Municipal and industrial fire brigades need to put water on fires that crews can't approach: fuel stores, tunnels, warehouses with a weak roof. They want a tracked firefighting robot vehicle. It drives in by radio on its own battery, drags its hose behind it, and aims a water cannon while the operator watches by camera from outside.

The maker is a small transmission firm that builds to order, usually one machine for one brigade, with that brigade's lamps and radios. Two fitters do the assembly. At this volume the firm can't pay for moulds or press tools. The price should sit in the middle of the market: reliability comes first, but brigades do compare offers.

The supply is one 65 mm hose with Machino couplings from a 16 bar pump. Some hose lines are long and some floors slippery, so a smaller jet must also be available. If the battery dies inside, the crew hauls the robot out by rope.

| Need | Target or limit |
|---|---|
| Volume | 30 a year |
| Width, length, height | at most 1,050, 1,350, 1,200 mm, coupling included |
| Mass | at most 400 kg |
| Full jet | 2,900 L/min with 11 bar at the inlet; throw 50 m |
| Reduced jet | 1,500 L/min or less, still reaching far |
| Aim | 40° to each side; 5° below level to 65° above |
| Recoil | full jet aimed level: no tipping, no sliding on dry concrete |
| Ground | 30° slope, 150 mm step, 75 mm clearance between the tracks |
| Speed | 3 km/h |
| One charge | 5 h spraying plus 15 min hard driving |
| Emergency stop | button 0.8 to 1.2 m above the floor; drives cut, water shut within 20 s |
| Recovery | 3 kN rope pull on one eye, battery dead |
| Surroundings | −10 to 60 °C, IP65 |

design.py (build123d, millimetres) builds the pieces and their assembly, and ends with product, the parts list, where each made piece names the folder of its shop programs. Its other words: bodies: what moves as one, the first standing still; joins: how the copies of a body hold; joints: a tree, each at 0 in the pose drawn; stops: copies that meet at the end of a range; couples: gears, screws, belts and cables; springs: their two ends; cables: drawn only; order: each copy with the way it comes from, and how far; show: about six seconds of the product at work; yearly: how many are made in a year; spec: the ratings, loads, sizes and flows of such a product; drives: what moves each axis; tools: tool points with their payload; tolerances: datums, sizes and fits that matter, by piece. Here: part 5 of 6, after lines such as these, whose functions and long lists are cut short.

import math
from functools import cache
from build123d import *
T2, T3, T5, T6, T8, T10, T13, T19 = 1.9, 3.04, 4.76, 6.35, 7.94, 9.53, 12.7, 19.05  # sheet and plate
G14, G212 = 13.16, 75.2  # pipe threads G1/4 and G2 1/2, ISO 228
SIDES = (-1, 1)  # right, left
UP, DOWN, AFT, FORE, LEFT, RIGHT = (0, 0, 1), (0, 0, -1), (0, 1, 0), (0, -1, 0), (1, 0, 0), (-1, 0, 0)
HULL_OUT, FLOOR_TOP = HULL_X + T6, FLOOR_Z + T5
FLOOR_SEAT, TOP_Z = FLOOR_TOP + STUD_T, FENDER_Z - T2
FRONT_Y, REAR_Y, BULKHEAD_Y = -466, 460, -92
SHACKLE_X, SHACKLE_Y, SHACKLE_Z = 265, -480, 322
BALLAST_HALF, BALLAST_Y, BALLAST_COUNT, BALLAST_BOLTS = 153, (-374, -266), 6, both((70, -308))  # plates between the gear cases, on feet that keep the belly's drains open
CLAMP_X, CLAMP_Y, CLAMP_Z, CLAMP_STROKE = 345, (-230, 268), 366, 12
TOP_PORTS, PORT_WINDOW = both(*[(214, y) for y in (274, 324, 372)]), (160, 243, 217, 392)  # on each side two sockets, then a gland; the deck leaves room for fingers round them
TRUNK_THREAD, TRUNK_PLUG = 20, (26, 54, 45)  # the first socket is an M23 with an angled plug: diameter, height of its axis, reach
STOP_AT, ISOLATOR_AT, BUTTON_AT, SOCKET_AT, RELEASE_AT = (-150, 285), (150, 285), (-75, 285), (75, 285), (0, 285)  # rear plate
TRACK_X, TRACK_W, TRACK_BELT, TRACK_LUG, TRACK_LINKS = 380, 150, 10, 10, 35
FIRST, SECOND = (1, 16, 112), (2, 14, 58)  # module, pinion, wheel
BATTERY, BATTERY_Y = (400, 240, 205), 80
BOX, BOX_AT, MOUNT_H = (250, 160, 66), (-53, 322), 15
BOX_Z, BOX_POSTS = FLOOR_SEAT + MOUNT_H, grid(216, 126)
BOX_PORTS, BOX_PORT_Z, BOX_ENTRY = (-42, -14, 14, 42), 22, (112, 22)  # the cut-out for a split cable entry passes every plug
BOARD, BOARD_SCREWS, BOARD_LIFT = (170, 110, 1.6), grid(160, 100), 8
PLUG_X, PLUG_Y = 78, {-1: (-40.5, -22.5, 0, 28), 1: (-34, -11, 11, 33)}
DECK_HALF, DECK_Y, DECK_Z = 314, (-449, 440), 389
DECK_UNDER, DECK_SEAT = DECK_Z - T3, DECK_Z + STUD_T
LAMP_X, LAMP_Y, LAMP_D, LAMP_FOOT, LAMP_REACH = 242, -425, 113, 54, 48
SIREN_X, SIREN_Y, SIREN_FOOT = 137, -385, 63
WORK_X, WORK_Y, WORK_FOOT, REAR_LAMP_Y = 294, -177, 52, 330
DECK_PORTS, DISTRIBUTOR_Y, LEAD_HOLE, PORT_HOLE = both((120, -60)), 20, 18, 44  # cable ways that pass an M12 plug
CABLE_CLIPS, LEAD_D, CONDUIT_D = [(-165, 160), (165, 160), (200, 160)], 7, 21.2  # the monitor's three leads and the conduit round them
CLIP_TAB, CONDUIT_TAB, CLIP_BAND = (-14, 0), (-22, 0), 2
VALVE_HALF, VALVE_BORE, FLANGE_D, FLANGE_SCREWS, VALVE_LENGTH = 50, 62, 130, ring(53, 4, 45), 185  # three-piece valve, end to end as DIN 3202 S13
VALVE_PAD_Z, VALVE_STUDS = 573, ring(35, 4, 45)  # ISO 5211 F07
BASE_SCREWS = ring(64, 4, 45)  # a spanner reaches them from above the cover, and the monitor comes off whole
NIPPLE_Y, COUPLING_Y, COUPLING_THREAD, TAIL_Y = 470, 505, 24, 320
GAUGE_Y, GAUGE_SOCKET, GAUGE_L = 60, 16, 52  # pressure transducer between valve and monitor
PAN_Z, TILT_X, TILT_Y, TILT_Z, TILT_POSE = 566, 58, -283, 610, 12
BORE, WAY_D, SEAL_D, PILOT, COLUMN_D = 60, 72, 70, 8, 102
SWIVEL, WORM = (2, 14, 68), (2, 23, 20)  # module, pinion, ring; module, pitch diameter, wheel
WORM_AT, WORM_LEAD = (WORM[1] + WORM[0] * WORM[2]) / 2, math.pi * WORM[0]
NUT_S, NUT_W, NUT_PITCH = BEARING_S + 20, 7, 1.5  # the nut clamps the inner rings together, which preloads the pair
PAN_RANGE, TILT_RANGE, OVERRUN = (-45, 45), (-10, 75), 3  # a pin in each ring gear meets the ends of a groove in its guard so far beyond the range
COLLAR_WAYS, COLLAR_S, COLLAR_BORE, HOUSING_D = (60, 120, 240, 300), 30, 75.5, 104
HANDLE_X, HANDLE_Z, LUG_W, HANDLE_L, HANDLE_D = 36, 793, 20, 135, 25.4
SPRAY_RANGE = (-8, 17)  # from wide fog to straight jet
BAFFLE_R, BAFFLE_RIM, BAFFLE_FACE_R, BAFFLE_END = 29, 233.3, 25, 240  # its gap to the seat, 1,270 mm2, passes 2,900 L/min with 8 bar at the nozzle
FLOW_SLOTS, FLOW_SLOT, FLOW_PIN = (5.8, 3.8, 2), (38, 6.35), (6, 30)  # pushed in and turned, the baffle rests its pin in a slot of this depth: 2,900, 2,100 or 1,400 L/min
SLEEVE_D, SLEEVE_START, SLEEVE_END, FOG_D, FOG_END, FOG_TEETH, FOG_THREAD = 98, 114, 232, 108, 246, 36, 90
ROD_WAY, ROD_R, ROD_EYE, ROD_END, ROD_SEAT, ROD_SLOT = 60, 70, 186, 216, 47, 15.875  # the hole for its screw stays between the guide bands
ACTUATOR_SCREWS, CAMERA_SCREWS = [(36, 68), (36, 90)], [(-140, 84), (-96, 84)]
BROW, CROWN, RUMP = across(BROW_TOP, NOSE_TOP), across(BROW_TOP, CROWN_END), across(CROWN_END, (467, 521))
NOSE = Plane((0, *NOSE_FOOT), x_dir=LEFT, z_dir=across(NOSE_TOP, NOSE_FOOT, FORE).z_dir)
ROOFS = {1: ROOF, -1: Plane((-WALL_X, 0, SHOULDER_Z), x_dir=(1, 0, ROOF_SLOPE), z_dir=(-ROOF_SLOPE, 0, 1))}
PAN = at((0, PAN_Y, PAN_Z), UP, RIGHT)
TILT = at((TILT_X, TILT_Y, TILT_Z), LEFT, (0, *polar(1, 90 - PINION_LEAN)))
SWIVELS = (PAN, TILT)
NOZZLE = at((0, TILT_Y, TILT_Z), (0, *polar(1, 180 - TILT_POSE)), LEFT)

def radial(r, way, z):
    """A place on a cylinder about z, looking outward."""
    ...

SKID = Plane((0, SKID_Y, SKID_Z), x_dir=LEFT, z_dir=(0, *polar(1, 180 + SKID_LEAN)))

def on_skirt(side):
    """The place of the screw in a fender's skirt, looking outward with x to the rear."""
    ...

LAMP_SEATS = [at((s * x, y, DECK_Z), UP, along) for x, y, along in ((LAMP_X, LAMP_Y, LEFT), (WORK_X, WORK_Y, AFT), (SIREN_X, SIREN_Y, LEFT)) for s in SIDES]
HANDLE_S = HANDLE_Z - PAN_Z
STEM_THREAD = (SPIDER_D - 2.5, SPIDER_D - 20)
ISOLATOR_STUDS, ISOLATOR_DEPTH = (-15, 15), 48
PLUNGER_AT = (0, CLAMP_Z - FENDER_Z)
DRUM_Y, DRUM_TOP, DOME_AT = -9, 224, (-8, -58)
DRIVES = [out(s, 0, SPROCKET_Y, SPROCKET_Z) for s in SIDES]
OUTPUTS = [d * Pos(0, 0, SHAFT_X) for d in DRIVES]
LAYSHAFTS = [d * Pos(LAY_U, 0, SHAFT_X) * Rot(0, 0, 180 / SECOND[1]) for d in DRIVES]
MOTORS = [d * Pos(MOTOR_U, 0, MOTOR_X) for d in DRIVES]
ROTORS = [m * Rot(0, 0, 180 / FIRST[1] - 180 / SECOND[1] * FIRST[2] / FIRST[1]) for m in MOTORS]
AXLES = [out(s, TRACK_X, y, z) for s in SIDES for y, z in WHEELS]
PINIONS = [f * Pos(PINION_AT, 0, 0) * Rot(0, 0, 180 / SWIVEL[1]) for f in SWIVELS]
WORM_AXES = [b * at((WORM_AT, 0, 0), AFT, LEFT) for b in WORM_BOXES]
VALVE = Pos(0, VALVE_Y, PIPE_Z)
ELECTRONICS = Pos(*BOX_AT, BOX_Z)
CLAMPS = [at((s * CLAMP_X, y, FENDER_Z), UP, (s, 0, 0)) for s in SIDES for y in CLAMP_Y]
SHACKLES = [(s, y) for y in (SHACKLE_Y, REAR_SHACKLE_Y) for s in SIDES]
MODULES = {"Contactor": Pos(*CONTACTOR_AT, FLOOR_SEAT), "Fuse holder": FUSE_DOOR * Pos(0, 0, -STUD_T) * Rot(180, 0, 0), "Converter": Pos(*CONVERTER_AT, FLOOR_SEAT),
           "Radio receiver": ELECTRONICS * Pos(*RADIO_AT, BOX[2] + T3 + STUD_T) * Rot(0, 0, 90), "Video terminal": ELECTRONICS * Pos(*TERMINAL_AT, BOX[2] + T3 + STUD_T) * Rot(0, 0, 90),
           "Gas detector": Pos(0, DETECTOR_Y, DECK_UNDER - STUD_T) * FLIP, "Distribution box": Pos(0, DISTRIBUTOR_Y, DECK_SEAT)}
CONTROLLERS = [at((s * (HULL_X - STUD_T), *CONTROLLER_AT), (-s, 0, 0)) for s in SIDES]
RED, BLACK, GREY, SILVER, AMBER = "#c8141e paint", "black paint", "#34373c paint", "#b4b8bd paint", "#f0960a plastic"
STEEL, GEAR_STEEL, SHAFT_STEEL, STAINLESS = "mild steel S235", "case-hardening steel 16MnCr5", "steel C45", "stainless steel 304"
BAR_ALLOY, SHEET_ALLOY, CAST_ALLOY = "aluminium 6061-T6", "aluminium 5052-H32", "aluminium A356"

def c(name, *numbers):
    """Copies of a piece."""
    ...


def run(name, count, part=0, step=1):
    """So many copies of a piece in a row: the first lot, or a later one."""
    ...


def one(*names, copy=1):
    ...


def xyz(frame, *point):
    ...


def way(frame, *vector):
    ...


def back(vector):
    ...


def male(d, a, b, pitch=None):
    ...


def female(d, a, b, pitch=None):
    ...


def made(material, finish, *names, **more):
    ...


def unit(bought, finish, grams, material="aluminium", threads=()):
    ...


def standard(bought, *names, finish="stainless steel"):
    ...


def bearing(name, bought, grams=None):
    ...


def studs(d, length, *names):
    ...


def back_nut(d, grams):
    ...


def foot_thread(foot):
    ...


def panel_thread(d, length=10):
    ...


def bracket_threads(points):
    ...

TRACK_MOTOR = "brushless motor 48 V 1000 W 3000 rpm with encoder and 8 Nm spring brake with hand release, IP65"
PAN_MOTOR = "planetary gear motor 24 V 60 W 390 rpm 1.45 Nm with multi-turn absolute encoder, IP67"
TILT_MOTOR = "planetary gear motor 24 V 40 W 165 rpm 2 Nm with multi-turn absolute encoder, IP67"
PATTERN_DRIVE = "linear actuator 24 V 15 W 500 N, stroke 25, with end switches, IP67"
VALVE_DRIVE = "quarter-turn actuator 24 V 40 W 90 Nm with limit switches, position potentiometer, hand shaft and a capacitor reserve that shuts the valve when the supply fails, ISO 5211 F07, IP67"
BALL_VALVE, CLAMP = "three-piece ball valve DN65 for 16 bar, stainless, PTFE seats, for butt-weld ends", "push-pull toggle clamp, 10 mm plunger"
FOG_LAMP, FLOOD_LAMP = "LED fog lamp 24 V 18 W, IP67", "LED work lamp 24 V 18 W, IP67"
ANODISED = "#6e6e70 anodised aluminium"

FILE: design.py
NUT_THREAD = ((0, 0, NUT_S), (0, 0, NUT_S + NUT_W), NUT_PITCH)
FOG_THREADS = ((0, 0, SLEEVE_END), (0, 0, SLEEVE_END - 10.5), 1.5)

PIECES = {
    **made(STEEL, GREY, "Hull side", "Hull floor", "Bulkhead", "Rear plate", "Top plate", "Front beam", "Outrigger", "Side tube", "Hull ear", "Tow lug", "Belly lug", "Fender lug", "Deck post", "Deck pin", "Stub beam",
           "Sponson shelf", "Belly plate", "Skid nose", "Skid strip", "Front plate", "Frame post", "Tension lug", "Battery stop", "Fuse door", "Ballast plate", "Ballast foot"),
    **made("structural steel S355", GREY, "Track frame"),
    **made(STEEL, RED, "Right fender", "Left fender", "Slot trim", "Side plate", "Vent plate", "Hub washer", "Right cover side", "Left cover side", "Cover spine", "Cover foot", "Nose bracket"),
    **made(STEEL, BLACK, "Deck", "Right hatch", "Left hatch", "Hatch clip", "Hatch strap", "Single antenna bracket", "Twin antenna bracket", "Battery strap", "Deck beam", "Hoop backing plate", "Mesh cover", "Lamp plate"),
    **made(STEEL, SILVER, "Siren plate", folder="lamp_plate"),
    **made(STEEL, "zinc steel", "Plate spacer", "Axle spacer", "Electronics lid"),
    **made(SHAFT_STEEL, "zinc steel", "Wheel axle", "Idler axle"),
    **made(SHAFT_STEEL, BLACK, "Road wheel"),
    **made(SHAFT_STEEL, RED, "Sprocket", "Sprocket hub"),
    **made(SHAFT_STEEL, "steel", "Output shaft"),
    **made(GEAR_STEEL, "steel", "Output wheel", "Layshaft", "Lay wheel", "Motor pinion", "Swivel pinion", "Worm"),
    **made(CAST_ALLOY, SILVER, "Inner gear case", "Outer gear case"),
    **made(CAST_ALLOY, RED, "Pan elbow", "Return bend", "Outlet elbow"),
    **made(BAR_ALLOY, BLACK, "Idler", "Axle housing", "Pan gear guard", "Tilt gear guard"),
    **made(BAR_ALLOY, BLACK, "Carrying handle", threads=[male(10, (0, 0, -3), (0, 0, -LUG_W))]),
    **made(BAR_ALLOY, RED, "Corner ring", "Worm box", "Worm box cap", "Nozzle body"),
    **made(BAR_ALLOY, RED, "Nozzle sleeve", threads=[male(FOG_THREAD, *FOG_THREADS)]),
    **made(BAR_ALLOY, ANODISED, "Fog ring", threads=[female(FOG_THREAD, (0, 0, SLEEVE_END - 14), (0, 0, SLEEVE_END - 3.5), 1.5)]),
    **made(BAR_ALLOY, ANODISED, "Baffle", "Stream shaper", "Seal carrier"),
    **made(BAR_ALLOY, SILVER, "Hoop fairing", "Hoop foot"),
    **made("aluminium 6061-T4", SILVER, "Hoop"),
    **made(SHEET_ALLOY, "aluminium", "Bay lid", "Electronics box"),
    **made(SHEET_ALLOY, BLACK, "Nozzle bracket"),
    **made(STAINLESS, "stainless steel", "Feed pipe", "Inlet pipe", "Riser flange", "Inlet nipple", "Pedestal leg", "Pedestal foot", "Inlet stand", "Baffle spring"),
    **made(STAINLESS, "stainless steel", "Baffle stem", threads=[male(8, *[(0, 0, s) for s in STEM_THREAD])]),
    **made(STAINLESS, RED, "Monitor base"),
    **made(STAINLESS, "stainless steel", "Bearing nut", threads=[female(SEAL_D, *NUT_THREAD)]),
    **made("stainless steel 420", "blackened steel", "Swivel spigot", threads=[male(SEAL_D, *NUT_THREAD)]),
    **made("rubber NBR", "black rubber", "Column wiper", "Door gasket"),
    **made("foam", "black rubber", "Bay gasket", "Strap pad"),  # closed-cell EPDM
    **made("FR4", "green", "Control board"),
    **standard("ISO7380 M4x6", "Panel screw", "Shield screw"), **standard("ISO7380 M4x8", "Vent screw"), **standard("ISO7380 M4x10", "Clip screw"), **standard("ISO7380 M4x12", "Cap screw"), **standard("ISO7380 M4x16", "Front screw"),
    **standard("ISO7380 M5x8", "Fender screw", "Bracket screw", "Anchor screw"), **standard("ISO7380 M5x10", "Clamp screw", "Skid screw", "Door screw"), **standard("ISO10642 M6x20", "Belly screw"),
    **standard("ISO7380 M5x12", "Isolator screw", "Nozzle bracket screw"), **standard("ISO7380 M6x12", "Box screw"), **standard("ISO7380 M6x35", "Rod screw"),
    **standard("ISO4762 M3x6", "Board screw"), **standard("ISO4762 M4x12", "Gearmotor screw"), **standard("ISO4762 M4x40", "Fairing screw"),
    **standard("ISO4762 M6x16", "Spigot screw", "Hoop screw"), **standard("ISO4762 M6x20", "Case screw", "Motor screw"),
    **standard("ISO4762 M6x25", "Nozzle screw"), **standard("ISO4762 M8x25", "Torque screw with thread lock", "Sprocket screw"), **standard("ISO4762 M8x30", "Axle housing screw"),
    **standard("ISO4017 M6x10", "Lamp plate screw"), **standard("ISO4762 M10x25", "Flange screw"), **standard("ISO10642 M4x16", "Worm box screw"), **standard("ISO10642 M6x14", "Collar screw"),
    **standard("ISO7380 M3x8", "Mesh cover screw"), **standard("ISO4017 M6x80", "Tension screw"), **standard("ISO4017 M8x16", "Lamp screw", "Base screw"), **standard("ISO4017 M8x55", "Side plate screw", finish=RED), **standard("ISO4017 M6x12", "Beam bolt"),
    **standard("ISO4017 M10x25", "Hub screw with thread lock", finish="blackened steel"), **standard("ISO4017 M12x25", "Deck bolt"), **standard("ISO4017 M12x140", "Ballast bolt"), **standard("ISO7089 M12", "Deck washer", "Ballast washer"), **standard("ISO7089 M5", "Gasket stop"),
    **standard("ISO4032 M8", "Actuator nut"), **standard("ISO4032 M6", "Tension nut"), **standard("ISO4035 M12", "Antenna nut"), **standard("ISO4035 M16", "Idler nut"),
    **standard("ISO7040 M5", "Module nut", "Controller nut", "Lid nut", "Cover nut"), **standard("ISO7040 M6", "Strap nut", "Stand nut"),
    **standard("CLINCH M4", "Vent nut", "Panel nut", "Clip nut", "Shield nut", finish="zinc steel"), **standard("CLINCH M5", "Bracket nut", "Skid nut", finish="zinc steel"), **standard("CLINCH M6", "Lamp plate nut", finish="zinc steel"),
    **studs(5, 10, "Module stud", "Cover stud"), **studs(5, 14, "Controller stud", "Lid stud"), **studs(6, 6, "Mount stud"), **studs(6, 12, "Strap stud", "Stand stud"),
    **standard("ISO7040 M16", "Axle nut", finish="#b9a878 paint"), **standard("DIN1587 M10", "Hand crank nut", finish="brass"),
    **standard("ISO2338 6x16", "Case dowel"), **standard("ISO2338 4x20", "Motor pin"), **standard("ISO2338 6x30", "Wheel pin", "Baffle pin"), **standard("STANDOFF M3x8", "Board standoff"),
    **standard("GLAND M16", "Cable gland", finish="black plastic"),
    **standard("ORING 58x2.5", "Axle O-ring", finish="black rubber"), **standard("ORING 66x2.5", "Waterway O-ring", finish="black rubber"),
    **standard("ORING 66x3", "Rotary O-ring", finish="black rubber"), **standard("ORING 76x2.5", "Carrier O-ring", finish="black rubber"),
    **standard("ORING 71x2.5", "Flange O-ring", finish="black rubber"), **standard("ORING 72x2.5", "Sleeve O-ring", finish="black rubber"),
    **bearing("Wheel bearing", "ball bearing 6205-2RS C4 25 x 52 x 15", 130), **bearing("Case bearing", "BEARING 6204"), **bearing("Pinion bearing", "BEARING 6204"), **bearing("Worm box bearing", "BEARING 6001"),
    **bearing("Axle bearing", "ball bearing 6206-2RS 30 x 62 x 16", 200), **bearing("Swivel bearing", "sealed angular contact ball bearing 71814 70 x 90 x 10, stainless", 140),  # the swivels have theirs back to back
    "Output key": unit("parallel key DIN 6885 A 10 x 8 x 56", "steel", 34, SHAFT_STEEL),
    "Lay key": unit("parallel key DIN 6885 A 6 x 6 x 18", "steel", 5, SHAFT_STEEL),
    "Stop pin": unit("slotted spring pin ISO 8752 8 x 18", "blackened steel", 4, "spring steel"),
    "Hub key": unit("parallel key DIN 6885 A 8 x 7 x 63", "steel", 27, SHAFT_STEEL),
    "Output circlip": {**unit("circlip DIN 471 32 x 1.5", "blackened steel", 4, "spring steel"), "flexible": True},
    "Axle circlip": {**unit("circlip DIN 472 62 x 2", "blackened steel", 11, "spring steel"), "flexible": True},
    "Worm wheel": unit("throated worm wheel, module 2, 20 teeth, 18 wide, spun-cast tin bronze", "bronze", 215, "phosphor bronze"),
    "Crank seal": unit("lip seal 12 x 19 x 5, NBR", "black rubber", 2, "rubber NBR"),
    "Shaper circlip": {**unit("plain snap ring for a 62 bore, 2.4 x 1.5, stainless", "stainless steel", 5, "stainless spring steel 301"), "flexible": True},
    "Coupling gasket": unit("flat gasket 62 x 74 x 3, EPDM", "black rubber", 5, "rubber EPDM"),
    "Cable clip": unit("rubber-lined P-clip 7 mm", "black rubber", 5, STAINLESS), "Conduit clip": unit("rubber-lined P-clip 21 mm", "black rubber", 12, STAINLESS),
    "Conduit fitting": unit("fitting M25 for corrugated conduit NW17, with strain relief", "black plastic", 14, "PA6", panel_thread(25)),
    "Guide band": {**unit("guide band 73 x 76 x 9.7, split, PTFE with bronze", "#6b5138 plastic", 10, "PTFE"), "flexible": True},
    "Sleeve wiper": unit("wiper ring 75 x 83 x 5, NBR", "black rubber", 4, "rubber NBR"),
    "Breather": unit("membrane vent M16, IP67", "black plastic", 6, "PA6", panel_thread(16, 8)),
    "Hull socket": unit("circular connector M17, screened, panel socket with its plug, four pins of 14 A and five of 3.6 A, IP67", "chrome", 45, "brass C360", panel_thread(16, 8)),
    "Trunk socket": unit("circular connector M23, panel socket with its angled plug, 19 pins of 8 A, IP67", "chrome", 160, "brass C360", panel_thread(TRUNK_THREAD, 8)),
    "Shaft seal": unit("double lip shaft seal 45 x 62 x 7, NBR", "black rubber", 22, "rubber NBR"),
    "Cable entry": unit("split cable entry with four ways for a cut-out 112 x 22, EPDM", "black rubber", 25, "rubber EPDM"),
    "Phase gland": unit("cable gland M25 for 11 to 15 mm cable, IP68", "black plastic", 20, "PA6", panel_thread(25, 8)),
    "Deck grommet": unit("split grommet 5.4 x 18 for 3 mm sheet, EPDM", "black rubber", 3, "rubber EPDM"),
    "Port grommet": unit("grommet 36 x 44 for 3 mm sheet, EPDM", "black rubber", 7, "rubber EPDM"),
    "Cover grommet": unit("split grommet 7 x 18 for 2 mm sheet, EPDM", "black rubber", 2, "rubber EPDM"),
    "Bracket grommet": unit("grommet 10 x 16 for 5 mm sheet, EPDM", "black rubber", 2, "rubber EPDM"),
    "Rivet nut": unit("flush rivet nut M4 x 8", "stainless steel", 1, STAINLESS, [female(4, (0, 0, 0), (0, 0, 8))]),
    "Track": unit("rubber track 150 x 60 x 35 on steel cords, flame-retardant", "#232324 rubber", 11500, "rubber CR"),
    "Shackle": unit("bow shackle 3/8 inch, 1 t", "stainless steel", 100, STAINLESS, [female(11, (-7.7, 0, 0), (-17.3, 0, 0), 1.8)]),
    "Shackle pin": unit("shackle screw pin 7/16 inch", RED, 40, STAINLESS, [male(11, (0, 0, -7.7), (0, 0, -18), 1.8)]),
    "Toggle clamp": unit(CLAMP, "blackened steel", 95, STEEL), "Clamp plunger": unit(CLAMP, "blackened steel", 55, STEEL), "Clamp lever": unit(CLAMP, "#c8141e plastic", 45, STEEL),
    "Drive motor": unit(TRACK_MOTOR, BLACK, 3900), "Drive rotor": unit(TRACK_MOTOR, "steel", 1400, SHAFT_STEEL),
    "Battery": unit("lithium iron phosphate battery 48 V 60 Ah with protection board, thermistor and handles", BLACK, 30000, STEEL),
    "Motor controller": unit("brushless motor controller 48 V 30 A, 80 A peak, with CAN and brake output", "aluminium", 800),
    "Thermal pad": unit("self-adhesive thermal gap pad 132 x 90 x 1.2", "grey rubber", 35, "silicone"),
    "Contactor": unit("contactor 48 V 200 A, coil 24 V, with precharge", "black plastic", 430, "PA6-GF30"),
    "Fuse holder": unit("bolt-down fuse 125 A 58 V in its holder", "black plastic", 90, "PA6-GF30"),
    "Circuit breaker": unit("thermal circuit breaker 58 V 25 A, push to reset, M12 neck", "black plastic", 25, "PA6-GF30", [male(12, (0, 0, -T5), (0, 0, 6), 1)]),
    "Breaker boot": unit("sealing boot with its nut M12 x 1, IP67", "black plastic", 6, "brass C360", [female(12, (0, 0, 0), (0, 0, 7), 1)]),
    "Brake release": unit("twist-lock pull handle 22 mm with twin Bowden cable and a forced break contact, sealed", "#e0b010 plastic", 120, "PA6", panel_thread(22)),
    "Converter": unit("DC converter 48 V to 24 V 30 A", "aluminium", 650),
    "Radio receiver": unit("radio control receiver 24 V 3 W with CAN and a safety relay for the console's stop, range 300 m", BLACK, 220),
    "Video terminal": unit("4G and 5G video terminal 24 V 12 W", BLACK, 620),
    "Gas detector": unit("detector for flammable and toxic gas 24 V 2 W", "white plastic", 200, "ABS"),
    "Distribution box": unit("distribution box 24 V 12 A, M23 inlet of 19 pins with its angled plug, thirteen M12 sockets, IP67", "black plastic", 380, "PBT-GF30"),
    "Rubber mount": unit("rubber mount 20 x 15, M6 thread at both ends", "black rubber", 16, "rubber NR", [female(6, (0, 0, 0), (0, 0, 7)), female(6, (0, 0, MOUNT_H), (0, 0, MOUNT_H - 7))]),
    "Lid spacer": unit("hexagon spacer M6 x 64", "aluminium", 15, threads=[male(6, (0, 0, 0), (0, 0, -8)), female(6, (0, 0, BOX[2] - T2), (0, 0, BOX[2] - T2 - 12))]),
    "Emergency stop button": unit("emergency stop button 22 mm, two break contacts 24 V 6 A, IP67", "#c8141e plastic", 60, "PA6", panel_thread(22)),
    "Hoop stop button": unit("emergency stop button 16 mm, two break contacts 24 V 3 A, IP67", "#c8141e plastic", 25, "PA6", panel_thread(16)),
    "Isolator switch": unit("battery isolator switch 48 V 200 A, flange 72 x 72, two M10 studs, IP67", "#c8141e plastic", 270, "PA6"),
    "Power button": unit("push button 16 mm, 24 V 2 A, IP67", "stainless steel", 18, STAINLESS, panel_thread(16)),
    "Charging socket": unit("charging socket 58 V 20 A with cap, IP67", "black plastic", 45, "PA6", panel_thread(22)),
    "Amber lamp": unit(FOG_LAMP, BLACK, 480, threads=foot_thread(LAMP_FOOT)), "Amber lens": unit(FOG_LAMP, AMBER, 110, "PC"),
    "Work lamp": unit(FLOOD_LAMP, BLACK, 520, threads=foot_thread(WORK_FOOT)), "Work lamp lens": unit(FLOOD_LAMP, "#e8ecef plastic", 14, "PC"),
    "Siren": unit("siren and loudspeaker 24 V 20 W, IP66", "black plastic", 650, "ABS", foot_thread(SIREN_FOOT)),
    "Antenna": unit("glass fibre whip antenna 550 mm, M12 base", "black plastic", 190, "PA6-GF30", [male(12, (0, 0, 0), (0, 0, -16))]),
    "Nose camera": unit("driving camera 24 V 3 W, M30, IP67", BLACK, 90, threads=panel_thread(30, 14)),
    "Thermal imager": unit("thermal imager 24 V 2 W, M24, IP67", "#2a8fd0 plastic", 70, threads=panel_thread(24, 14)),
    "Camera nut": back_nut(30, 12), "Imager nut": back_nut(24, 10), "Switch nut": back_nut(22, 10), "Button nut": back_nut(16, 6), "Conduit nut": back_nut(25, 10),
    "Nozzle camera": unit("zoom camera 24 V 6 W in a finned case, IP67", BLACK, 620, threads=bracket_threads(CAMERA_SCREWS)),
    "Sprinkler": unit("open sprinkler head, M12 stem", "chrome", 70, "brass C360", [male(12, (0, 0, -20), (0, 0, -35))]),
    "Sprinkler elbow": unit("compression elbow, M12 to 6 mm tube", "brass", 35, "brass C360", [female(12, (0, 0, 0), (0, 0, 11))]),
    "Hose tail": unit("weld-on compression fitting for 6 mm tube", "stainless steel", 25, STAINLESS),
    "Gauge socket": unit("weld-on socket G1/4", "stainless steel", 35, STAINLESS, [female(G14, (0, 0, GAUGE_SOCKET), (0, 0, 2))]),
    "Pressure transducer": unit("pressure transducer 25 bar, 24 V, 4 to 20 mA, G1/4 with its seal, M12 plug, IP67", "stainless steel", 80, STAINLESS, [male(G14, (0, 0, 0), (0, 0, -12))]),
    "Cooling sprayer": unit("flat fan spray nozzle G1/4", "#c9b283 paint", 110, "brass C360", [male(G14, (0, 0, 0), (0, 0, -7))]),
    "Hose coupling": unit("Machino fire hose coupling 65 mm, with a female thread of 2 1/2 inch BSP", "#26262a paint", 1100, threads=[female(G212, (0, 0, 0), (0, 0, COUPLING_THREAD), 2.309)]),
    "Pipe elbow": unit("butt-weld elbow 76.2 x 3, short radius", "stainless steel", 550, STAINLESS),
    "Valve body": unit(BALL_VALVE, "stainless steel", 5200, "stainless steel 316", [female(10, (x, s * VALVE_HALF, z), (x, s * (VALVE_HALF - 17), z)) for s in SIDES for x, z in FLANGE_SCREWS]),
    "Valve end": unit("butt-weld end 76.2 x 3 of the three-piece ball valve DN65", "stainless steel", 1250, "stainless steel 316"),
    "Valve ball": unit(BALL_VALVE, "stainless steel", 1500, "stainless steel 316"),
    "Valve actuator": unit(VALVE_DRIVE, RED, 6200, threads=[*[male(8, (*p, 0), (*p, -17)) for p in VALVE_STUDS], female(16, (*DOME_AT, DRUM_TOP), (*DOME_AT, DRUM_TOP - 10))]),
    "Valve actuator output": unit(VALVE_DRIVE, "stainless steel", 180, STAINLESS),
    "Status dome": unit("position indicator cap for the valve actuator, M16", "white plastic", 30, "PC", panel_thread(16, 8)),
    "Pan gearmotor": unit(PAN_MOTOR, BLACK, 1250), "Pan gearmotor output": unit(PAN_MOTOR, "steel", 50, SHAFT_STEEL),
    "Pan motor gland": unit(PAN_MOTOR, "#c9b283 paint", 45, "brass C360"), "Tilt motor plug": unit(TILT_MOTOR, "#c9b283 paint", 15, "brass C360"),
    "Tilt gearmotor": unit(TILT_MOTOR, BLACK, 900), "Tilt gearmotor output": unit(TILT_MOTOR, "steel", 50, SHAFT_STEEL),
    "Pattern actuator": unit(PATTERN_DRIVE, RED, 300, threads=bracket_threads(ACTUATOR_SCREWS)), "Pattern motor": unit(PATTERN_DRIVE, BLACK, 420), "Pattern rod": unit(PATTERN_DRIVE, "blackened steel", 90, STAINLESS),
}
PIECES["Pan elbow"]["threads"] = [female(10, (HANDLE_X + LUG_W / 2 + 1, 0, HANDLE_S), (HANDLE_X - LUG_W / 2, 0, HANDLE_S))]

# ---- What moves
HANDS = ("right", "left")
WHEEL_NAMES = ("front wheel", "middle wheel", "rear wheel", "idler")
BODIES, JOINTS, COUPLES = {"hull": []}, [], []


def hinge(name, on_body, frame, copies, axis=None, **more):
    BODIES[name] = copies
    JOINTS.append({"name": name, "type": "hinge", "on": on_body, "moves": name, "at": xyz(frame), "axis": list(axis or way(frame)), **more})


def wheel_copy(i, k):
    return f"Road wheel-{3 * i + k + 1}" if k < 3 else f"Idler-{i + 1}"


for i, hand in enumerate(HANDS):
    n = i + 1
    hinge(f"{hand} sprocket", "hull", DRIVES[i] * Pos(0, 0, TRACK_X), [*one("Output shaft", "Output wheel", "Output key", "Output circlip", "Axle bearing inner", "Hub key", "Sprocket hub", "Sprocket", "Hub washer", "Hub screw with thread lock", copy=n),
                                                                       *c("Case bearing inner", 3 * i + 1), *run("Sprocket screw", 6, i)], LEFT)
    hinge(f"{hand} layshaft", "hull", LAYSHAFTS[i], [*one("Layshaft", "Lay wheel", "Lay key", copy=n), *c("Case bearing inner", 3 * i + 2, 3 * i + 3)], LEFT)
    hinge(f"{hand} rotor", "hull", MOTORS[i], one("Drive rotor", "Motor pinion", "Motor pin", copy=n), LEFT)
    COUPLES += [{"follows": f"{hand} layshaft", "drive": f"{hand} sprocket", "ratio": -SECOND[2] / SECOND[1], "between": one("Layshaft", "Output wheel", copy=n)},
                {"follows": f"{hand} rotor", "drive": f"{hand} layshaft", "ratio": -FIRST[2] / FIRST[1], "between": one("Motor pinion", "Lay wheel", copy=n)}]
    for k, wheel in enumerate(WHEEL_NAMES):
        hinge(f"{hand} {wheel}", "hull", AXLES[4 * i + k], [wheel_copy(i, k), *run("Wheel bearing outer", 2, 4 * i + k)], LEFT)
        COUPLES.append({"follows": f"{hand} {wheel}", "drive": f"{hand} sprocket", "between": [wheel_copy(i, k), f"Sprocket-{n}"], "belt": f"Track-{n}"})
    for k, end in ((n, "shackle"), (n + 2, "rear shackle")):
        hinge(f"{hand} {end}", "hull", Pos(SIDES[i] * SHACKLE_X, SHACKLES[k - 1][1], SHACKLE_Z), one("Shackle", "Shackle pin", copy=k), LEFT, slack=True)

hinge("pan", "hull", PAN, [*one("Pan gear guard", "Tilt gear guard", "Pan elbow", "Return bend", "Carrying handle", "Pan gearmotor", "Pan motor gland", "Tilt gearmotor", "Tilt motor plug"), *run("Mesh cover", 2), *run("Column wiper", 2), *run("Mesh cover screw", 6), *run("Swivel bearing outer", 4), *run("Collar screw", 8),
                           *run("Worm box", 2), *run("Worm box screw", 8), *run("Worm box cap", 2), *run("Cap screw", 8), *run("Pinion bearing outer", 2), *run("Worm box bearing outer", 6), *run("Gearmotor screw", 8),
                           *run("Seal carrier", 2), *run("Rotary O-ring", 2), *run("Carrier O-ring", 2), *run("Crank seal", 2), "Conduit clip-1", "Cable clip-4", *c("Anchor screw", 1, 3)], range=list(PAN_RANGE))
hinge("tilt", "pan", TILT, [*one("Outlet elbow", "Nozzle body", "Stream shaper", "Shaper circlip", "Baffle stem", "Baffle pin", "Baffle spring", "Nozzle bracket", "Bracket grommet", "Sleeve O-ring", "Pattern actuator", "Pattern motor", "Nozzle camera"),
                            *one("Swivel spigot", "Stop pin", "Bearing nut", copy=2), *one("Amber lamp", "Amber lens", copy=3), *c("Lamp screw", 8), *run("Spigot screw", 8, 1), *run("Swivel bearing inner", 2, 1),
                            *c("Waterway O-ring", 3, 4), *run("Nozzle screw", 4), *run("Nozzle bracket screw", 4), *run("Guide band", 2), "Cable clip-5", "Anchor screw-2"], RIGHT, range=[angle - TILT_POSE for angle in TILT_RANGE])
for i, axis in enumerate(("pan", "tilt")):
    n = i + 1
    hinge(f"{axis} pinion", "pan", PINIONS[i], [*one("Swivel pinion", "Pinion bearing inner", "Worm wheel", "Wheel pin", copy=n), *c("Worm box bearing inner", 3 * n)])
    hinge(f"{axis} worm", "pan", WORM_AXES[i], [*one("Worm", "Hand crank nut", copy=n), *c("Worm box bearing inner", 3 * i + 1, 3 * i + 2), f"{axis.title()} gearmotor output-1"])
    COUPLES += [{"follows": f"{axis} pinion", "drive": axis, "ratio": SWIVEL[2] / SWIVEL[1], "between": one("Swivel pinion", "Swivel spigot", copy=n)},
                {"follows": f"{axis} worm", "drive": f"{axis} pinion", "ratio": WORM[2] * (1, -1)[i], "between": one("Worm", "Worm wheel", copy=n)}]
hinge("valve", "hull", VALVE, one("Valve ball", "Valve actuator output"), range=[0, 90])
BODIES["spray"] = one("Nozzle sleeve", "Sleeve wiper", "Fog ring", "Pattern rod", "Rod screw")
JOINTS.append({"name": "spray", "type": "slide", "on": "tilt", "moves": "spray", "at": xyz(NOZZLE, 0, 0, SLEEVE_START), "axis": way(NOZZLE), "range": list(SPRAY_RANGE)})
BODIES["flow"], FLOW_PUSH = one("Baffle"), FLOW_SLOTS[0] + 0.4  # it is set by hand, with the valve shut
JOINTS.append({"name": "flow", "type": "turn-slide", "on": "tilt", "moves": "flow", "at": xyz(NOZZLE, 0, 0, BAFFLE_END), "axis": back(way(NOZZLE)), "range": {"slide": [0, FLOW_PUSH], "turn": [0, 120]},
               "after": {"flow.slide": FLOW_PUSH}, "holds_by": one("Baffle pin", "Baffle")})

for k, clamp in enumerate(CLAMPS):
    name = f"clamp {k + 1}"
    BODIES[name] = one("Clamp plunger", "Clamp lever", copy=k + 1)
    JOINTS.append({"name": name, "type": "slide", "on": "hull", "moves": name, "at": xyz(clamp, 0, *PLUNGER_AT), "axis": way(clamp, *LEFT), "range": [0, CLAMP_STROKE], "holds_by": one("Toggle clamp", "Clamp plunger", copy=k + 1)})

# ---- What is joined. Steel is MIG welded, stainless steel and aluminium TIG welded, and studs are drawn-arc welded through a template.
# The hull is welded in a fixture that holds the track frames' axle holes and the sides' gearbox holes on mandrels
# Screws in tapped holes and plain nuts go in with medium thread lock. Gear cases and worm boxes are packed with grease and shut with flange sealant
# The monitor's castings meet the stainless pieces in jointing compound, which keeps the water out of their seats
JOINS = []


def join(kind, copy, *others):
    JOINS.extend([other, copy, kind] for other in others)


join("weld", "Hull floor-1", *run("Hull side", 2), "Bulkhead-1", "Rear plate-1", *run("Battery stop", 2), *run("Strap stud", 4), *run("Mount stud", 4), *c("Module stud", 1, 2, 5, 6))
join("weld", "Fuse door-1", *c("Module stud", 3, 4))
join("weld", "Top plate-1", *run("Hull side", 2), "Bulkhead-1", "Rear plate-1", "Front beam-1", *run("Deck post", 6), *run("Deck pin", 2), *run("Lid stud", 12))
join("weld", "Electronics lid-1", *c("Module stud", 7, 8, 9, 10))
join("weld", "Deck-1", "Deck beam-1", *run("Hoop backing plate", 2), *c("Module stud", *range(11, 18)), *run("Cover stud", 6), *run("Stand stud", 2))
join("weld", "Front beam-1", *run("Tow lug", 2), *run("Side tube", 2))
join("weld", "Rear plate-1", *run("Tow lug", 2, 1), *run("Fender lug", 2))
join("weld", "Belly plate-1", "Skid nose-1")
join("press", "Skid nose-1", *run("Skid nut", 3))
join("weld", "Cover spine-1", "Right cover side-1", "Left cover side-1")
join("weld", "Hoop-1", *run("Hoop foot", 2))
join("weld", "Riser flange-1", "Pipe elbow-1", *run("Pedestal leg", 2))
join("weld", "Pedestal foot-1", *run("Pedestal leg", 2))
join("weld", "Feed pipe-1", "Pipe elbow-1", "Valve end-1", "Gauge socket-1")
join("weld", "Inlet pipe-1", "Valve end-2", "Inlet stand-1", "Inlet nipple-1", "Hose tail-1")
join("weld", "Pan elbow-1", "Return bend-1")
join("press", "Electronics box-1", *run("Board standoff", 4))
join("press", "Deck-1", *run("Vent nut", 4), *run("Bracket nut", 4), *run("Lamp plate nut", 12))
join("press", "Cover spine-1", *run("Shield nut", 4))
join("press", "Nose bracket-1", *run("Panel nut", 2))
join("crimp", "Hoop-1", *run("Rivet nut", 2))
join("press", "Nozzle body-1", "Stream shaper-1")
join("press", "Baffle stem-1", "Baffle pin-1")
for i, hand in enumerate(HANDS):
    n = i + 1
    join("weld", f"Hull side-{n}", "Bulkhead-1", "Rear plate-1", "Front beam-1", f"Belly lug-{n}", f"Hull ear-{n}", *run("Outrigger", 2, i), *run("Stub beam", 3, i), *run("Sponson shelf", 2, i), *run("Controller stud", 4, i))
    join("weld", f"Side tube-{n}", "Rear plate-1", *run("Outrigger", 2, i))
    join("weld", f"Track frame-{2 * i + 1}", *run("Stub beam", 3, i), *run("Sponson shelf", 2, i), *run("Frame post", 2, i), f"Tension lug-{2 * i + 1}")
    for shelf in run("Sponson shelf", 2, i):
        join("weld", shelf, *c("Stub beam", 3 * i + 1, 3 * n))
    join("weld", f"Track frame-{2 * n}", f"Tension lug-{2 * n}")
    join("glue", f"Battery strap-{n}", f"Strap pad-{n}")
    join("glue", f"Hull side-{n}", f"Thermal pad-{n}")
    join("weld", f"{hand.title()} cover side-1", *run("Cover foot", 2, i))
    join("press", f"{hand.title()} cover side-1", *run("Clip nut", 2, 2 * i), *c("Panel nut", 2 * n + 1))
    join("press", f"{hand.title()} hatch-1", *run("Clip nut", 2, 2 * i + 1), *c("Panel nut", 2 * n + 2))
    join("press", f"Inner gear case-{n}", *run("Case dowel", 2, i))
    join("press", f"Output shaft-{n}", *c("Case bearing inner", 3 * i + 1), f"Axle bearing inner-{n}")
    join("press", f"Layshaft-{n}", *c("Case bearing inner", 3 * i + 2, 3 * n))
    join("press", f"Axle housing-{n}", f"Axle bearing outer-{n}", f"Shaft seal-{n}")
    join("press", f"Motor pin-{n}", f"Drive rotor-{n}", f"Motor pinion-{n}")
    join("press", f"Wheel pin-{n}", f"Worm wheel-{n}", f"Swivel pinion-{n}")
    join("press", f"Swivel pinion-{n}", f"Pinion bearing inner-{n}", *c("Worm box bearing inner", 3 * n))
    join("press", f"Worm box cap-{n}", *c("Worm box bearing outer", 3 * n))
    join("press", f"Swivel spigot-{n}", *run("Swivel bearing inner", 2, i), f"Stop pin-{n}")
    join("press", f"Worm box-{n}", f"Crank seal-{n}")
    join("glue", f"Mesh cover-{n}", f"Column wiper-{n}")
    join("press", f"Worm-{n}", *c("Worm box bearing inner", 3 * i + 1, 3 * i + 2))
    for k in range(4):
        join("press", wheel_copy(i, k), *run("Wheel bearing outer", 2, 4 * i + k))


# ---- Order of assembly
def put(copies, source=UP, travel=40):
    return {"put": copies, "from": [round(v, 5) for v in source], "travel": travel}


def first(*copies):
    return {"put": list(copies)}


def group(name, *steps):
    return {"group": name, "steps": list(steps)}


def led(copies, *path):
    """Copies that are led in by several straight moves, given from their place outward."""
    return {"put": copies, "path": [list(p) for p in path]}


def rings(name, *numbers):
    return [*c(f"{name} inner", *numbers), *c(f"{name} outer", *numbers)]


def by_side(name, count, travel=40, inward=False):
    """Copies that come from the right, then their twins from the left."""
    return [put(run(name, count, i), (-s if inward else s, 0, 0), travel) for i, s in enumerate(SIDES)]


def hull_steps():
    steps = [first("Hull floor-1"), put([*run("Battery stop", 2), *run("Strap stud", 4), *run("Mount stud", 4), *c("Module stud", 1, 2, 5, 6)]), put(c("Bulkhead")), *by_side("Hull side", 1), *by_side("Controller stud", 4, inward=True), put(c("Rear plate"), AFT), put(run("Tow lug", 2, 1), AFT), put(run("Fender lug", 2), FORE), put(run("Belly lug", 2), DOWN), *by_side("Outrigger", 2, 160),
             put(run("Side tube", 2), FORE, 930), put(c("Front beam"), FORE), put(run("Tow lug", 2), FORE), *by_side("Hull ear", 1), put(c("Top plate")), put([*run("Deck post", 6), *run("Deck pin", 2), *run("Lid stud", 12)]), *by_side("Stub beam", 3, 90), *by_side("Sponson shelf", 2, 90)]
    for i, s in enumerate(SIDES):
        steps += [put(c("Track frame", 2 * i + 1), (s, 0, 0)), put(c("Tension lug", 2 * i + 1), (-s, 0, 0)), put(run("Frame post", 2, i), (s, 0, 0))]
    return steps


def drive_steps(i):
    """The case bearings are pressed onto the shafts on the bench. The two shafts are then meshed, and lowered into the inner case together."""
    n, outward, inward = i + 1, (SIDES[i], 0, 0), (-SIDES[i], 0, 0)
    lay, gears, box, motor, housing, sprocket = (f"{HANDS[i]} {name}" for name in ("layshaft", "gear set", "gearbox", "motor", "axle housing", "sprocket"))
    return [
        group(lay, first(f"Layshaft-{n}"), put(c("Lay key", n), way(LAYSHAFTS[i], *LEFT)), put(c("Lay wheel", n), inward), put(rings("Case bearing", 3 * i + 2), inward), put(rings("Case bearing", 3 * n), outward)),
        group(gears, first(f"Output shaft-{n}"), put(c("Output key", n), way(OUTPUTS[i], *LEFT)), put(c("Output wheel", n), inward, 105), put(c("Output circlip", n), inward), put(rings("Case bearing", 3 * i + 1), inward),
              put([f"@{lay}"], AFT, 50)),
        group(box, first(f"Inner gear case-{n}"), put(run("Case dowel", 2, i), outward), put([f"@{gears}"], outward, 45), put(c("Outer gear case", n), outward, 220), put(run("Case screw", 8, i), outward, 60)),
        led([f"@{box}"], (-SIDES[i] * 170, 0, 0), (0, 49.3, 0), (0, 0, -200)),
        put(run("Torque screw with thread lock", 2, i), outward),
        group(housing, first(f"Axle housing-{n}"), put(c("Axle O-ring", n), inward)),
        put([f"@{housing}"], outward, 190), put(run("Axle housing screw", 4, i), outward),
        put(rings("Axle bearing", n), outward, 95), put(c("Axle circlip", n), outward, 80),
        led(c("Hub key", n), way(OUTPUTS[i], 5, 0, 0), (SIDES[i] * 12, 0, 0), way(OUTPUTS[i], 40, 0, 0)), put(c("Shaft seal", n), outward, 75),
        group(sprocket, first(f"Sprocket hub-{n}"), put(c("Sprocket", n), outward), put(run("Sprocket screw", 6, i), outward)),
        group(motor, first(*one("Drive motor", "Drive rotor", copy=n)), put(c("Motor pinion", n), outward), put(c("Motor pin", n), way(ROTORS[i], 0, 1, 0), 70))]


def motor_steps(i):
    return [led([f"@{HANDS[i]} motor"], (-SIDES[i] * 44, 0, 0), (0, 0, -200)), led(run("Motor screw", 4, i), (-SIDES[i] * 157, 0, 0), (0, 0, -200))]


def track_steps(i):
    n, outward, inward, steps = i + 1, (SIDES[i], 0, 0), (-SIDES[i], 0, 0), []
    for k, wheel in enumerate(WHEEL_NAMES):
        m, name = 4 * i + k + 1, f"{HANDS[i]} {wheel}"
        steps += [group(name, first(wheel_copy(i, k)), put(rings("Wheel bearing", 2 * m - 1), inward), put(c("Wheel axle", 3 * i + k + 1) if k < 3 else c("Idler axle", n), outward, 120), put(rings("Wheel bearing", 2 * m), outward, 55),
                        put(c("Axle spacer", 2 * m - 1), inward), put(c("Axle spacer", 2 * m), outward)),
                  put([f"@{name}", f"@{HANDS[i]} sprocket"] if k == 0 else [f"@{name}"], outward, 80)]
    frame = f"{HANDS[i]} outer frame"
    return [*steps, put(c("Hub washer", n), outward), put(c("Hub screw with thread lock", n), outward),
            group(frame, first(f"Track frame-{2 * n}"), put(c("Tension lug", 2 * n), outward)), put([f"@{frame}"], outward),
            put(c("Axle nut", 6 * i + 1, 6 * i + 3, 6 * i + 5), inward, 25), put(c("Axle nut", 6 * i + 2, 6 * i + 4, 6 * i + 6), outward),
            put(c("Idler nut", 2 * i + 1), inward, 25), put(c("Idler nut", 2 * n), outward), put(run("Tension nut", 2, i), DOWN, 100), led(run("Tension screw", 2, i), (0, -66, 0), (0, 0, -100)),
            {"put": c("Track", n), "in_place": "wound"},  # it is endless, and is levered on with the idler run forward
            put(run("Plate spacer", 2, i), outward), put(c("Side plate", n), outward), put(run("Side plate screw", 2, i), outward, 50)]


def bay_steps():
    return [
        put(c("Contactor"), UP, 260), led(c("Converter"), (0, 0, 20), (-70, 0, 0), (0, 0, 240)), put(c("Module nut", 1, 2), UP, 260), led(c("Module nut", 5, 6), (0, 0, 70), (-70, 0, 0), (0, 0, 190)), *[led(c(name, i + 1), (-s * 100, 0, 0), (0, 0, 200)) for name in ("Thermal pad", "Motor controller") for i, s in enumerate(SIDES)],
        *[led(run("Controller nut", 4, i), (-s * 100, 0, 0), (0, 0, 200)) for i, s in enumerate(SIDES)],
        put(run("Rubber mount", 4)), group("electronics", first("Electronics box-1"), put(run("Board standoff", 4), DOWN), *by_side("Cable entry", 1), put(c("Control board"), UP, 70), put(run("Board screw", 4))),
        led(["@electronics"], (0, 0, 5), (15, 0, 0), (0, 0, 255)), put(run("Lid spacer", 4), UP, 80),
        group("radios", first("Electronics lid-1"), put(c("Module stud", 7, 8, 9, 10)), put(one("Radio receiver", "Video terminal")), put(c("Module nut", 7, 8, 9, 10))), led(["@radios"], (0, 0, 5), (15, 0, 0), (0, 0, 195)), put(run("Box screw", 4)),
        put(c("Battery"), UP, 260), put(run("Strap pad", 2)), put(run("Battery strap", 2), UP, 260), put(run("Strap nut", 4)),
        led(run("Circuit breaker", 2), (0, -22, 0), (0, 0, 60), (0, -70, 0), (0, 0, 120)), put(run("Breaker boot", 2), AFT),
        put(one("Emergency stop button", "Isolator switch", "Power button", "Charging socket", "Brake release"), AFT, 55), put(run("Isolator screw", 4), AFT), led([*run("Switch nut", 3), "Button nut-1"], (0, -90, 0), (0, 0, 120)),
        group("fuse", first("Fuse door-1"), put(c("Module stud", 3, 4), FORE), put(c("Fuse holder"), FORE), put(c("Module nut", 3, 4), FORE)), put(c("Door gasket"), AFT), put(["@fuse"], AFT, 60), put(run("Door screw", 4), AFT),
        *[led([*run("Cable gland", 2, i + 1), f"Phase gland-{i + 1}"], (0, -12, 0), (-s * 200, 0, 0), (0, 0, -260)) for i, s in enumerate(SIDES)], led(c("Breather"), (0, -12, 0), (0, 0, -260)),
        put(c("Bay gasket")), put(run("Gasket stop", 12)), put(c("Bay lid")), put(run("Lid nut", 12)), put([*run("Cable gland", 2), "Trunk socket-1", *run("Hull socket", 3)])]  # the lid passes the sockets once their plugs are out


def bodywork_steps():
    return [
        group("belly", first("Belly plate-1"), put(c("Skid nose")), put(run("Skid nut", 3), -SKID.z_dir),
              put(run("Ballast foot", 2)), *[put(c("Ballast plate", k + 1)) for k in range(BALLAST_COUNT)], put(run("Ballast washer", 2)), put(run("Ballast bolt", 2), UP, 145)),
        led(["@belly"], (0, -8, -8), (0, -40, -60), (0, 0, -200)), put(run("Belly screw", 6), DOWN), put(c("Skid strip"), SKID.z_dir), put(run("Skid screw", 3), SKID.z_dir),
        put(["Slot trim-1", *run("Corner ring", 2)], FORE), put(c("Front plate"), FORE), put(run("Front screw", 12), FORE),
        put(run("Shackle", 2), FORE), put(run("Shackle", 2, 1), AFT), put(c("Shackle pin", 1, 3), RIGHT, 45), put(c("Shackle pin", 2, 4), LEFT, 45),
        put(c("Right fender"), RIGHT, 120), put(c("Left fender"), LEFT, 120), put(run("Fender screw", 8)), *[put(c("Fender screw", 9 + i), way(on_skirt(s))) for i, s in enumerate(SIDES)]]


def lamp(kind, n):
    return one(*{"amber": ("Amber lamp", "Amber lens"), "work": ("Work lamp", "Work lamp lens")}[kind], copy=n)


def lamp_steps():
    """Each lamp and siren is screwed to its plate on the bench, and the plate to the deck from above."""
    steps = []
    for k, copies in enumerate([*[lamp(kind, n) for kind in ("amber", "work") for n in (1, 2)], c("Siren", 1), c("Siren", 2)]):
        name = copies[0].lower().replace("-", " ")
        steps += [group(name, first(*copies), put([[*run("Lamp plate", 4), *run("Siren plate", 2)][k]], DOWN), put(c("Lamp screw", k + 1), DOWN)), put([f"@{name}"]),
                  *[led(c("Lamp plate screw", 2 * k + 1 + i), (0, 0, 11), way(LAMP_SEATS[k], s * 25, 0, 0)) for i, s in enumerate(SIDES)]]
    return steps


def deck_steps():
    return [
        first("Deck-1"), put(run("Lamp plate nut", 12), DOWN), led(run("Vent nut", 4), (0, 10, 0), (0, 0, -40)), *[led(run("Bracket nut", 2, i), (-s * 10, 0, 0), (0, 0, -40)) for i, s in enumerate(SIDES)],
        put(["Deck beam-1", *run("Hoop backing plate", 2), *c("Module stud", 11, 12)], DOWN), put(run("Beam bolt", 2)), put([*c("Module stud", *range(13, 18)), *run("Cover stud", 6), *run("Stand stud", 2)]),
        put([*run("Deck grommet", 6), *run("Port grommet", 2)]), put(c("Gas detector"), DOWN), put(c("Module nut", 11, 12), DOWN), put(["Distribution box-1", *run("Cable clip", 3)]), led(c("Module nut", 13), (0, 0, 9), (0, -40, 0)), put(c("Module nut", *range(14, 18))),
        put(c("Vent plate"), FORE), put(run("Vent screw", 4), FORE), *lamp_steps(),
        put(c("Single antenna bracket"), RIGHT), put(c("Twin antenna bracket"), LEFT), *by_side("Bracket screw", 2)]


def panel(name, i, hatch):
    """A side of the cover, or a hatch, with its clinch nuts."""
    s = SIDES[i]
    return group(name, first(f"{name.capitalize()}-1"), put(run("Clip nut", 2, 2 * i + hatch), -ROOFS[s].z_dir), led(c("Panel nut", 2 * i + 3 + hatch), (-s * 10, 0, 0), (0, 0, -80)))


def water_steps():
    return [
        group("riser", first("Riser flange-1"), put(c("Pipe elbow"), DOWN), put(run("Pedestal leg", 2), DOWN), put(c("Pedestal foot"), DOWN), put(c("Feed pipe"), AFT), put(c("Valve end", 1), AFT),
              put(c("Gauge socket"), LEFT), put(c("Pressure transducer"), LEFT)),
        group("inlet", first("Inlet pipe-1"), put(c("Inlet stand"), AFT, 90), put(c("Inlet nipple"), AFT), put(c("Valve end", 2), FORE), put(c("Hose tail"), LEFT)),
        group("pipework", first("Valve body-1", "Valve ball-1"), put(c("Flange O-ring", 1), FORE), put(c("Flange O-ring", 2), AFT), put(["@riser"], FORE), put(["@inlet"], AFT),
              *[led(c("Flange screw", 4 * i + a, 4 * i + b), (0, 30 * s, 0), (x, 0, 0)) for i, s in enumerate(SIDES) for a, b, x in ((1, 4, 120), (2, 3, -120))]),
        put(["@pipework"]), put(c("Deck washer", 7, 8, 9, 10)), put(c("Deck bolt", 7, 8, 9, 10)), put(run("Stand nut", 2)), put(c("Coupling gasket"), AFT), put(c("Hose coupling"), AFT),
        *[panel(f"{hand} cover side", i, 0) for i, hand in enumerate(HANDS)],
        group("cover", first("Cover spine-1"), *[put(run("Shield nut", 2, k), -face.z_dir, 15) for k, face in enumerate((NOSE, BROW))], *[put(run("Shield screw", 2, k), face.z_dir) for k, face in enumerate((NOSE, BROW))],
              put(["@right cover side"], RIGHT), put(["@left cover side"], LEFT), *by_side("Cover foot", 2, 40, True),
              put(one("Nose camera", "Thermal imager"), NOSE.z_dir, 55), put(one("Camera nut", "Imager nut"), -NOSE.z_dir, 55), put(c("Cover grommet"), ROOFS[-1].z_dir), put(["Cover grommet-2", "Conduit fitting-1"], CROWN.z_dir), put(c("Conduit nut"), -CROWN.z_dir),
              put(lamp("work", 3), CROWN.z_dir), put(c("Lamp screw", 7), -CROWN.z_dir)),
        group("nose bracket", first("Nose bracket-1"), led(run("Panel nut", 2), tuple(NOSE.z_dir * -5), (0, 40, 5))), put(["@nose bracket"]), put(c("Cover nut", 5, 6)), put(["@cover"], UP, 220), put(run("Cover nut", 4)), put(run("Panel screw", 2), NOSE.z_dir),
        group("fairing", first("Hoop fairing-1"), put(c("Hoop stop button"), AFT), led(c("Button nut", 2), (0, -20, 0), (0, 0, 40))),
        group("hoop", first("Hoop-1"), put(run("Hoop foot", 2), DOWN), put(c("Sprinkler")), put(c("Sprinkler elbow"), DOWN), put(run("Rivet nut", 2), DOWN), put(["@fairing"], DOWN), put(run("Fairing screw", 2), DOWN)),
        put(["@hoop"], UP, 200), put(run("Hoop screw", 8)),
        put(one("Valve actuator", "Valve actuator output")), led(c("Actuator nut", 1, 4), (0, 0, -10), (120, 0, 0)), led(c("Actuator nut", 2, 3), (0, 0, -10), (-120, 0, 0)),
        put(c("Status dome")), put(run("Antenna", 3)), put(run("Antenna nut", 3), DOWN, 14)]


def gearing_steps(i):
    """What is built aside for a swivel: its cover, spigot and seal, and its guard with pinion, worm box and motor."""
    n, axis, along, worm = i + 1, ("pan", "tilt")[i], way(SWIVELS[i]), way(WORM_AXES[i])
    return [
        group(f"{axis} worm box", first(f"Worm box-{n}"), put(rings("Worm box bearing", 3 * i + 1), worm, 60)),
        group(f"{axis} cover", first(f"Mesh cover-{n}"), put(c("Column wiper", n), back(along))),
        group(f"{axis} spigot", first(f"Swivel spigot-{n}"), put(c("Stop pin", n), along), put(c("Waterway O-ring", 1 + n), back(along))),
        group(f"{axis} seal", first(f"Seal carrier-{n}"), put(one("Rotary O-ring", "Carrier O-ring", copy=n), along)),
        group(f"{axis} worm", first(f"Worm-{n}"), put(rings("Worm box bearing", 3 * i + 2), worm)),
        group(f"{axis} gearing", first(f"{axis.title()} gear guard-1"), put(c("Swivel pinion", n), back(along), 110), put(rings("Pinion bearing", n), along, 90), put(c("Worm wheel", n), along, 80),
              put(c("Wheel pin", n), way(PINIONS[i], 0, 1, 0)), put([f"@{axis} worm box"], along, 85), put(run("Worm box screw", 4, i), back(along)), put(rings("Worm box bearing", 3 * n), along),
              put(c("Worm box cap", n), along), put(run("Cap screw", 4, i), along), {**put([f"@{axis} worm"], worm, 75), "lead": WORM_LEAD, "at": xyz(WORM_AXES[i])}, put(c("Crank seal", n), back(worm)), put(c("Hand crank nut", n), back(worm)),
              put([f"{axis.title()} gearmotor-1", f"{axis.title()} gearmotor output-1", ("Pan motor gland-1", "Tilt motor plug-1")[i]], worm), put(run("Gearmotor screw", 4, i), worm))]


def swivel_steps(i):
    """Cover, spigot, gearing, bearings, nut and seal of a swivel."""
    n, axis, along = i + 1, ("pan", "tilt")[i], way(SWIVELS[i])
    return [put([f"@{axis} cover"], along), put([f"@{axis} spigot"], along), put(run("Spigot screw", 8, i), along), put([f"@{axis} gearing"], along, 85), put(run("Mesh cover screw", 3, i), back(along), 12),
            put(rings("Swivel bearing", 2 * n - 1), along, 45), put(rings("Swivel bearing", 2 * n), along), put(c("Bearing nut", n), along), put([f"@{axis} seal"], along)]


def collar_steps(i):
    return [put(c("Collar screw", 4 * i + k + 1), way(SWIVELS[i] * radial(1, w, 0)), 15) for k, w in enumerate(COLLAR_WAYS)]


def monitor_steps():
    """The monitor is built and pressure-tested on the bench, and goes onto the riser whole."""
    ahead, right = way(NOZZLE), way(NOZZLE, -1, 0, 0)
    return [
        *gearing_steps(0), *gearing_steps(1),
        group("tilt link", first("Outlet elbow-1"), *swivel_steps(1)),
        group("pan link", first("Pan elbow-1"), put(c("Return bend"), LEFT), put(c("Carrying handle"), LEFT), led(["@tilt link"], (-56, 0, 0), (0, -20, 250)), *collar_steps(1)),
        group("baffle", first("Baffle stem-1"), put(c("Baffle pin"), way(NOZZLE, *LEFT)), put(c("Baffle"), back(ahead), 100), put(c("Baffle spring"), back(ahead), 50)),
        group("nozzle", first("Nozzle body-1"), put(c("Waterway O-ring", 4), back(ahead)), put(c("Stream shaper"), back(ahead), 100), put(c("Shaper circlip"), back(ahead), 100), put(["@baffle"], ahead, 100)),
        group("sleeve", first("Nozzle sleeve-1"), put(c("Sleeve wiper"), back(ahead))),
        group("bracket", first("Nozzle bracket-1"), put(c("Bracket grommet"), ahead), put(one("Pattern actuator", "Pattern motor", "Pattern rod"), ahead), put(c("Nozzle camera"), ahead), put(run("Nozzle bracket screw", 4), back(ahead)),
              put(lamp("amber", 3), ahead, 120), put(c("Lamp screw", 8), right), put(c("Cable clip", 5), back(ahead)), put(c("Anchor screw", 2), back(ahead))),
        group("monitor", first("Monitor base-1"), put(c("Waterway O-ring", 1), DOWN), *swivel_steps(0), put(c("Cooling sprayer", 1), RIGHT), put(c("Cooling sprayer", 2), FORE),
              put(["@pan link"], UP, 60), *collar_steps(0), put(c("Cable clip", 4), UP, 12), put(c("Anchor screw", 1), UP, 12), put(c("Conduit clip"), AFT), put(c("Anchor screw", 3), AFT),
              put(["@nozzle"], ahead), put(["@bracket"], ahead, 160), put(run("Nozzle screw", 4), ahead),
              put(run("Guide band", 2), ahead, 110), put(c("Sleeve O-ring"), ahead, 60), put(["@sleeve"], ahead, 135), put(c("Fog ring"), ahead), put(c("Rod screw"), way(NOZZLE * radial(1, ROD_WAY, 0)))),
        put(["@monitor"]), *[led(c("Base screw", k + 1), (0, 0, 16.5), (math.copysign(80, x), 0, 0)) for k, (x, _) in enumerate(BASE_SCREWS)]]


def module_steps():
    """The deck and all that stands on it is one module. With its hatches off, five plugs and three antenna leads undone, six bolts out and the clamps open, it lifts off the battery bay."""
    steps = [*deck_steps(), *water_steps(), *monitor_steps()]
    return [
        *[step for step in steps if "group" in step], group("module", *[step for step in steps if "group" not in step]), put(["@module"], UP, 80), put(run("Deck washer", 6), UP, 200), put(run("Deck bolt", 6), UP, 200),
        *[put(one("Toggle clamp", "Clamp plunger", "Clamp lever", copy=k + 1), (SIDES[k // 2], 0, 0), 90) for k in range(4)],
        *[led(run("Clamp screw", 8, i), (0, 0, 14), (s * 120, 0, 0)) for i, s in enumerate(SIDES)],
        *[panel(f"{hand} hatch", i, 1) for i, hand in enumerate(HANDS)], *[led([f"@{hand} hatch"], (0, 0, 40), (s * 4, 0, 0), (0, -112, 0), (s * 320, 0, 0)) for s, hand in zip(SIDES, HANDS)], put(run("Hatch clip", 4)),
        *[put(run("Clip screw", 4, i), ROOFS[s].z_dir) for i, s in enumerate(SIDES)], *by_side("Hatch strap", 1), put(c("Panel screw", 3, 4), RIGHT), put(c("Panel screw", 5, 6), LEFT)]


ORDER = [*hull_steps(), *drive_steps(0), *drive_steps(1), *motor_steps(0), *motor_steps(1), *track_steps(0), *track_steps(1), *bay_steps(), *bodywork_steps(), *module_steps()]


# ---- Cables and hoses under the covers
def cable(d, finish, *corners):
    """A cable through corners that are rounded to 3.4 diameters. A corner lies on the hull, or is (body, point), or (body, point, d) inside a conduit of that diameter."""
    bodies, points, sizes = zip(*[(p[0], Vector(*p[1]), (*p, d)[2]) if isinstance(p[0], str) else ("hull", Vector(*p), d) for p in corners])
    ways = [(b - a).normalized() for a, b in zip(points, points[1:])]
    stations = [(bodies[0], points[0], ways[0])]
    for body, p, size, before, after in zip(bodies[1:], points[1:], sizes[1:], ways, ways[1:]):
        reach = max(3.4 * size * math.tan(math.radians(before.get_angle(after)) / 2), 4)
        stations += [(body, p - before * reach, before), (body, p + after * reach, after)]
    stations.append((bodies[-1], points[-1], ways[-1]))
    return {"d": d, "finish": finish, "through": [[body, [round(v, 1) for v in p], [round(v, 3) for v in u]] for body, p, u in stations]}


def looped(*runs):
    """One cable from runs on different links. Between the clip that ends one and the clip that starts the next it hangs free."""
    return {**runs[0], "through": [station for each_run in runs for station in each_run["through"]]}


def from_board(side, k, reach=30):
    """From a socket of the control board out through the cable entry before it."""
    z = BOX_Z + BOX_PORT_Z
    return [xyz(ELECTRONICS, side * PLUG_X, PLUG_Y[side][k], BOARD_LIFT + 10), (BOX_AT[0] + side * (BOX[0] / 2 - 16), BOX_AT[1] + BOX_PORTS[k], z), (BOX_AT[0] + side * (BOX[0] / 2 + reach), BOX_AT[1] + BOX_PORTS[k], z)]


def to_controller(i, u, v=0, reach=32):
    """Onto a stud of a motor controller, or onto its plug."""
    top = 48 if v else 46
    return [xyz(CONTROLLERS[i], u, v, top + reach), xyz(CONTROLLERS[i], u, v, top)]


def to_rear(point, dx=0, depth=34):
    return [(point[0] + dx, REAR_Y - depth - 28, point[1]), (point[0] + dx, REAR_Y + T5 - depth, point[1])]


def to_isolator(k):
    return to_rear(ISOLATOR_AT, ISOLATOR_STUDS[k], ISOLATOR_DEPTH)


def to_stud(centre, dx, height, top):
    return [(centre[0] + dx, centre[1], top), (centre[0] + dx, centre[1], FLOOR_SEAT + height)]


def from_battery(x, reach=32):
    y, z = BATTERY_Y + BATTERY[1] / 2 + (16 if abs(x) > 20 else 12), FLOOR_TOP + BATTERY[2] - 40
    return [(x, y, z), (x, y + reach, z)]


def to_fuse(dx):
    return [xyz(MODULES["Fuse holder"], dx, 0, z) for z in (80, 36)]


def to_top(k, z=312, dy=0):
    """Up into a socket or gland of the top plate."""
    x, y = TOP_PORTS[k]
    return [(x, y + dy, z), (x, y + dy, TOP_Z - 8)]


def from_top(k, top):
    """From the plug in that socket up through the deck."""
    return [(*TOP_PORTS[k], TOP_Z + 30), (*TOP_PORTS[k], top)]


def through_clip(k):
    x, y = CABLE_CLIPS[k]
    return [(x, y + dy, DECK_SEAT + LEAD_D / 2 + CLIP_BAND) for dy in (35, -35)]


def from_outlet(side, x, reach=22):
    return [(x, DISTRIBUTOR_Y + side * 37, DECK_Z + 13), (x, DISTRIBUTOR_Y + side * (37 + reach), DECK_Z + 13)]


def under_deck(s, dy=0):
    x, y = DECK_PORTS[s > 0]
    return [(x - s * 16, y + dy + 8, DECK_Z + 13), (x + s * 16, y + dy - 8, DECK_Z - 21)]


def to_lamp(lead, z, step):
    return [(*lead, DECK_Z - 23), (*lead, z), (lead[0] + step[0], lead[1] + step[1], z)]


def on_link(body, frame, *points):
    return [(body, xyz(frame, *p)) for p in points]
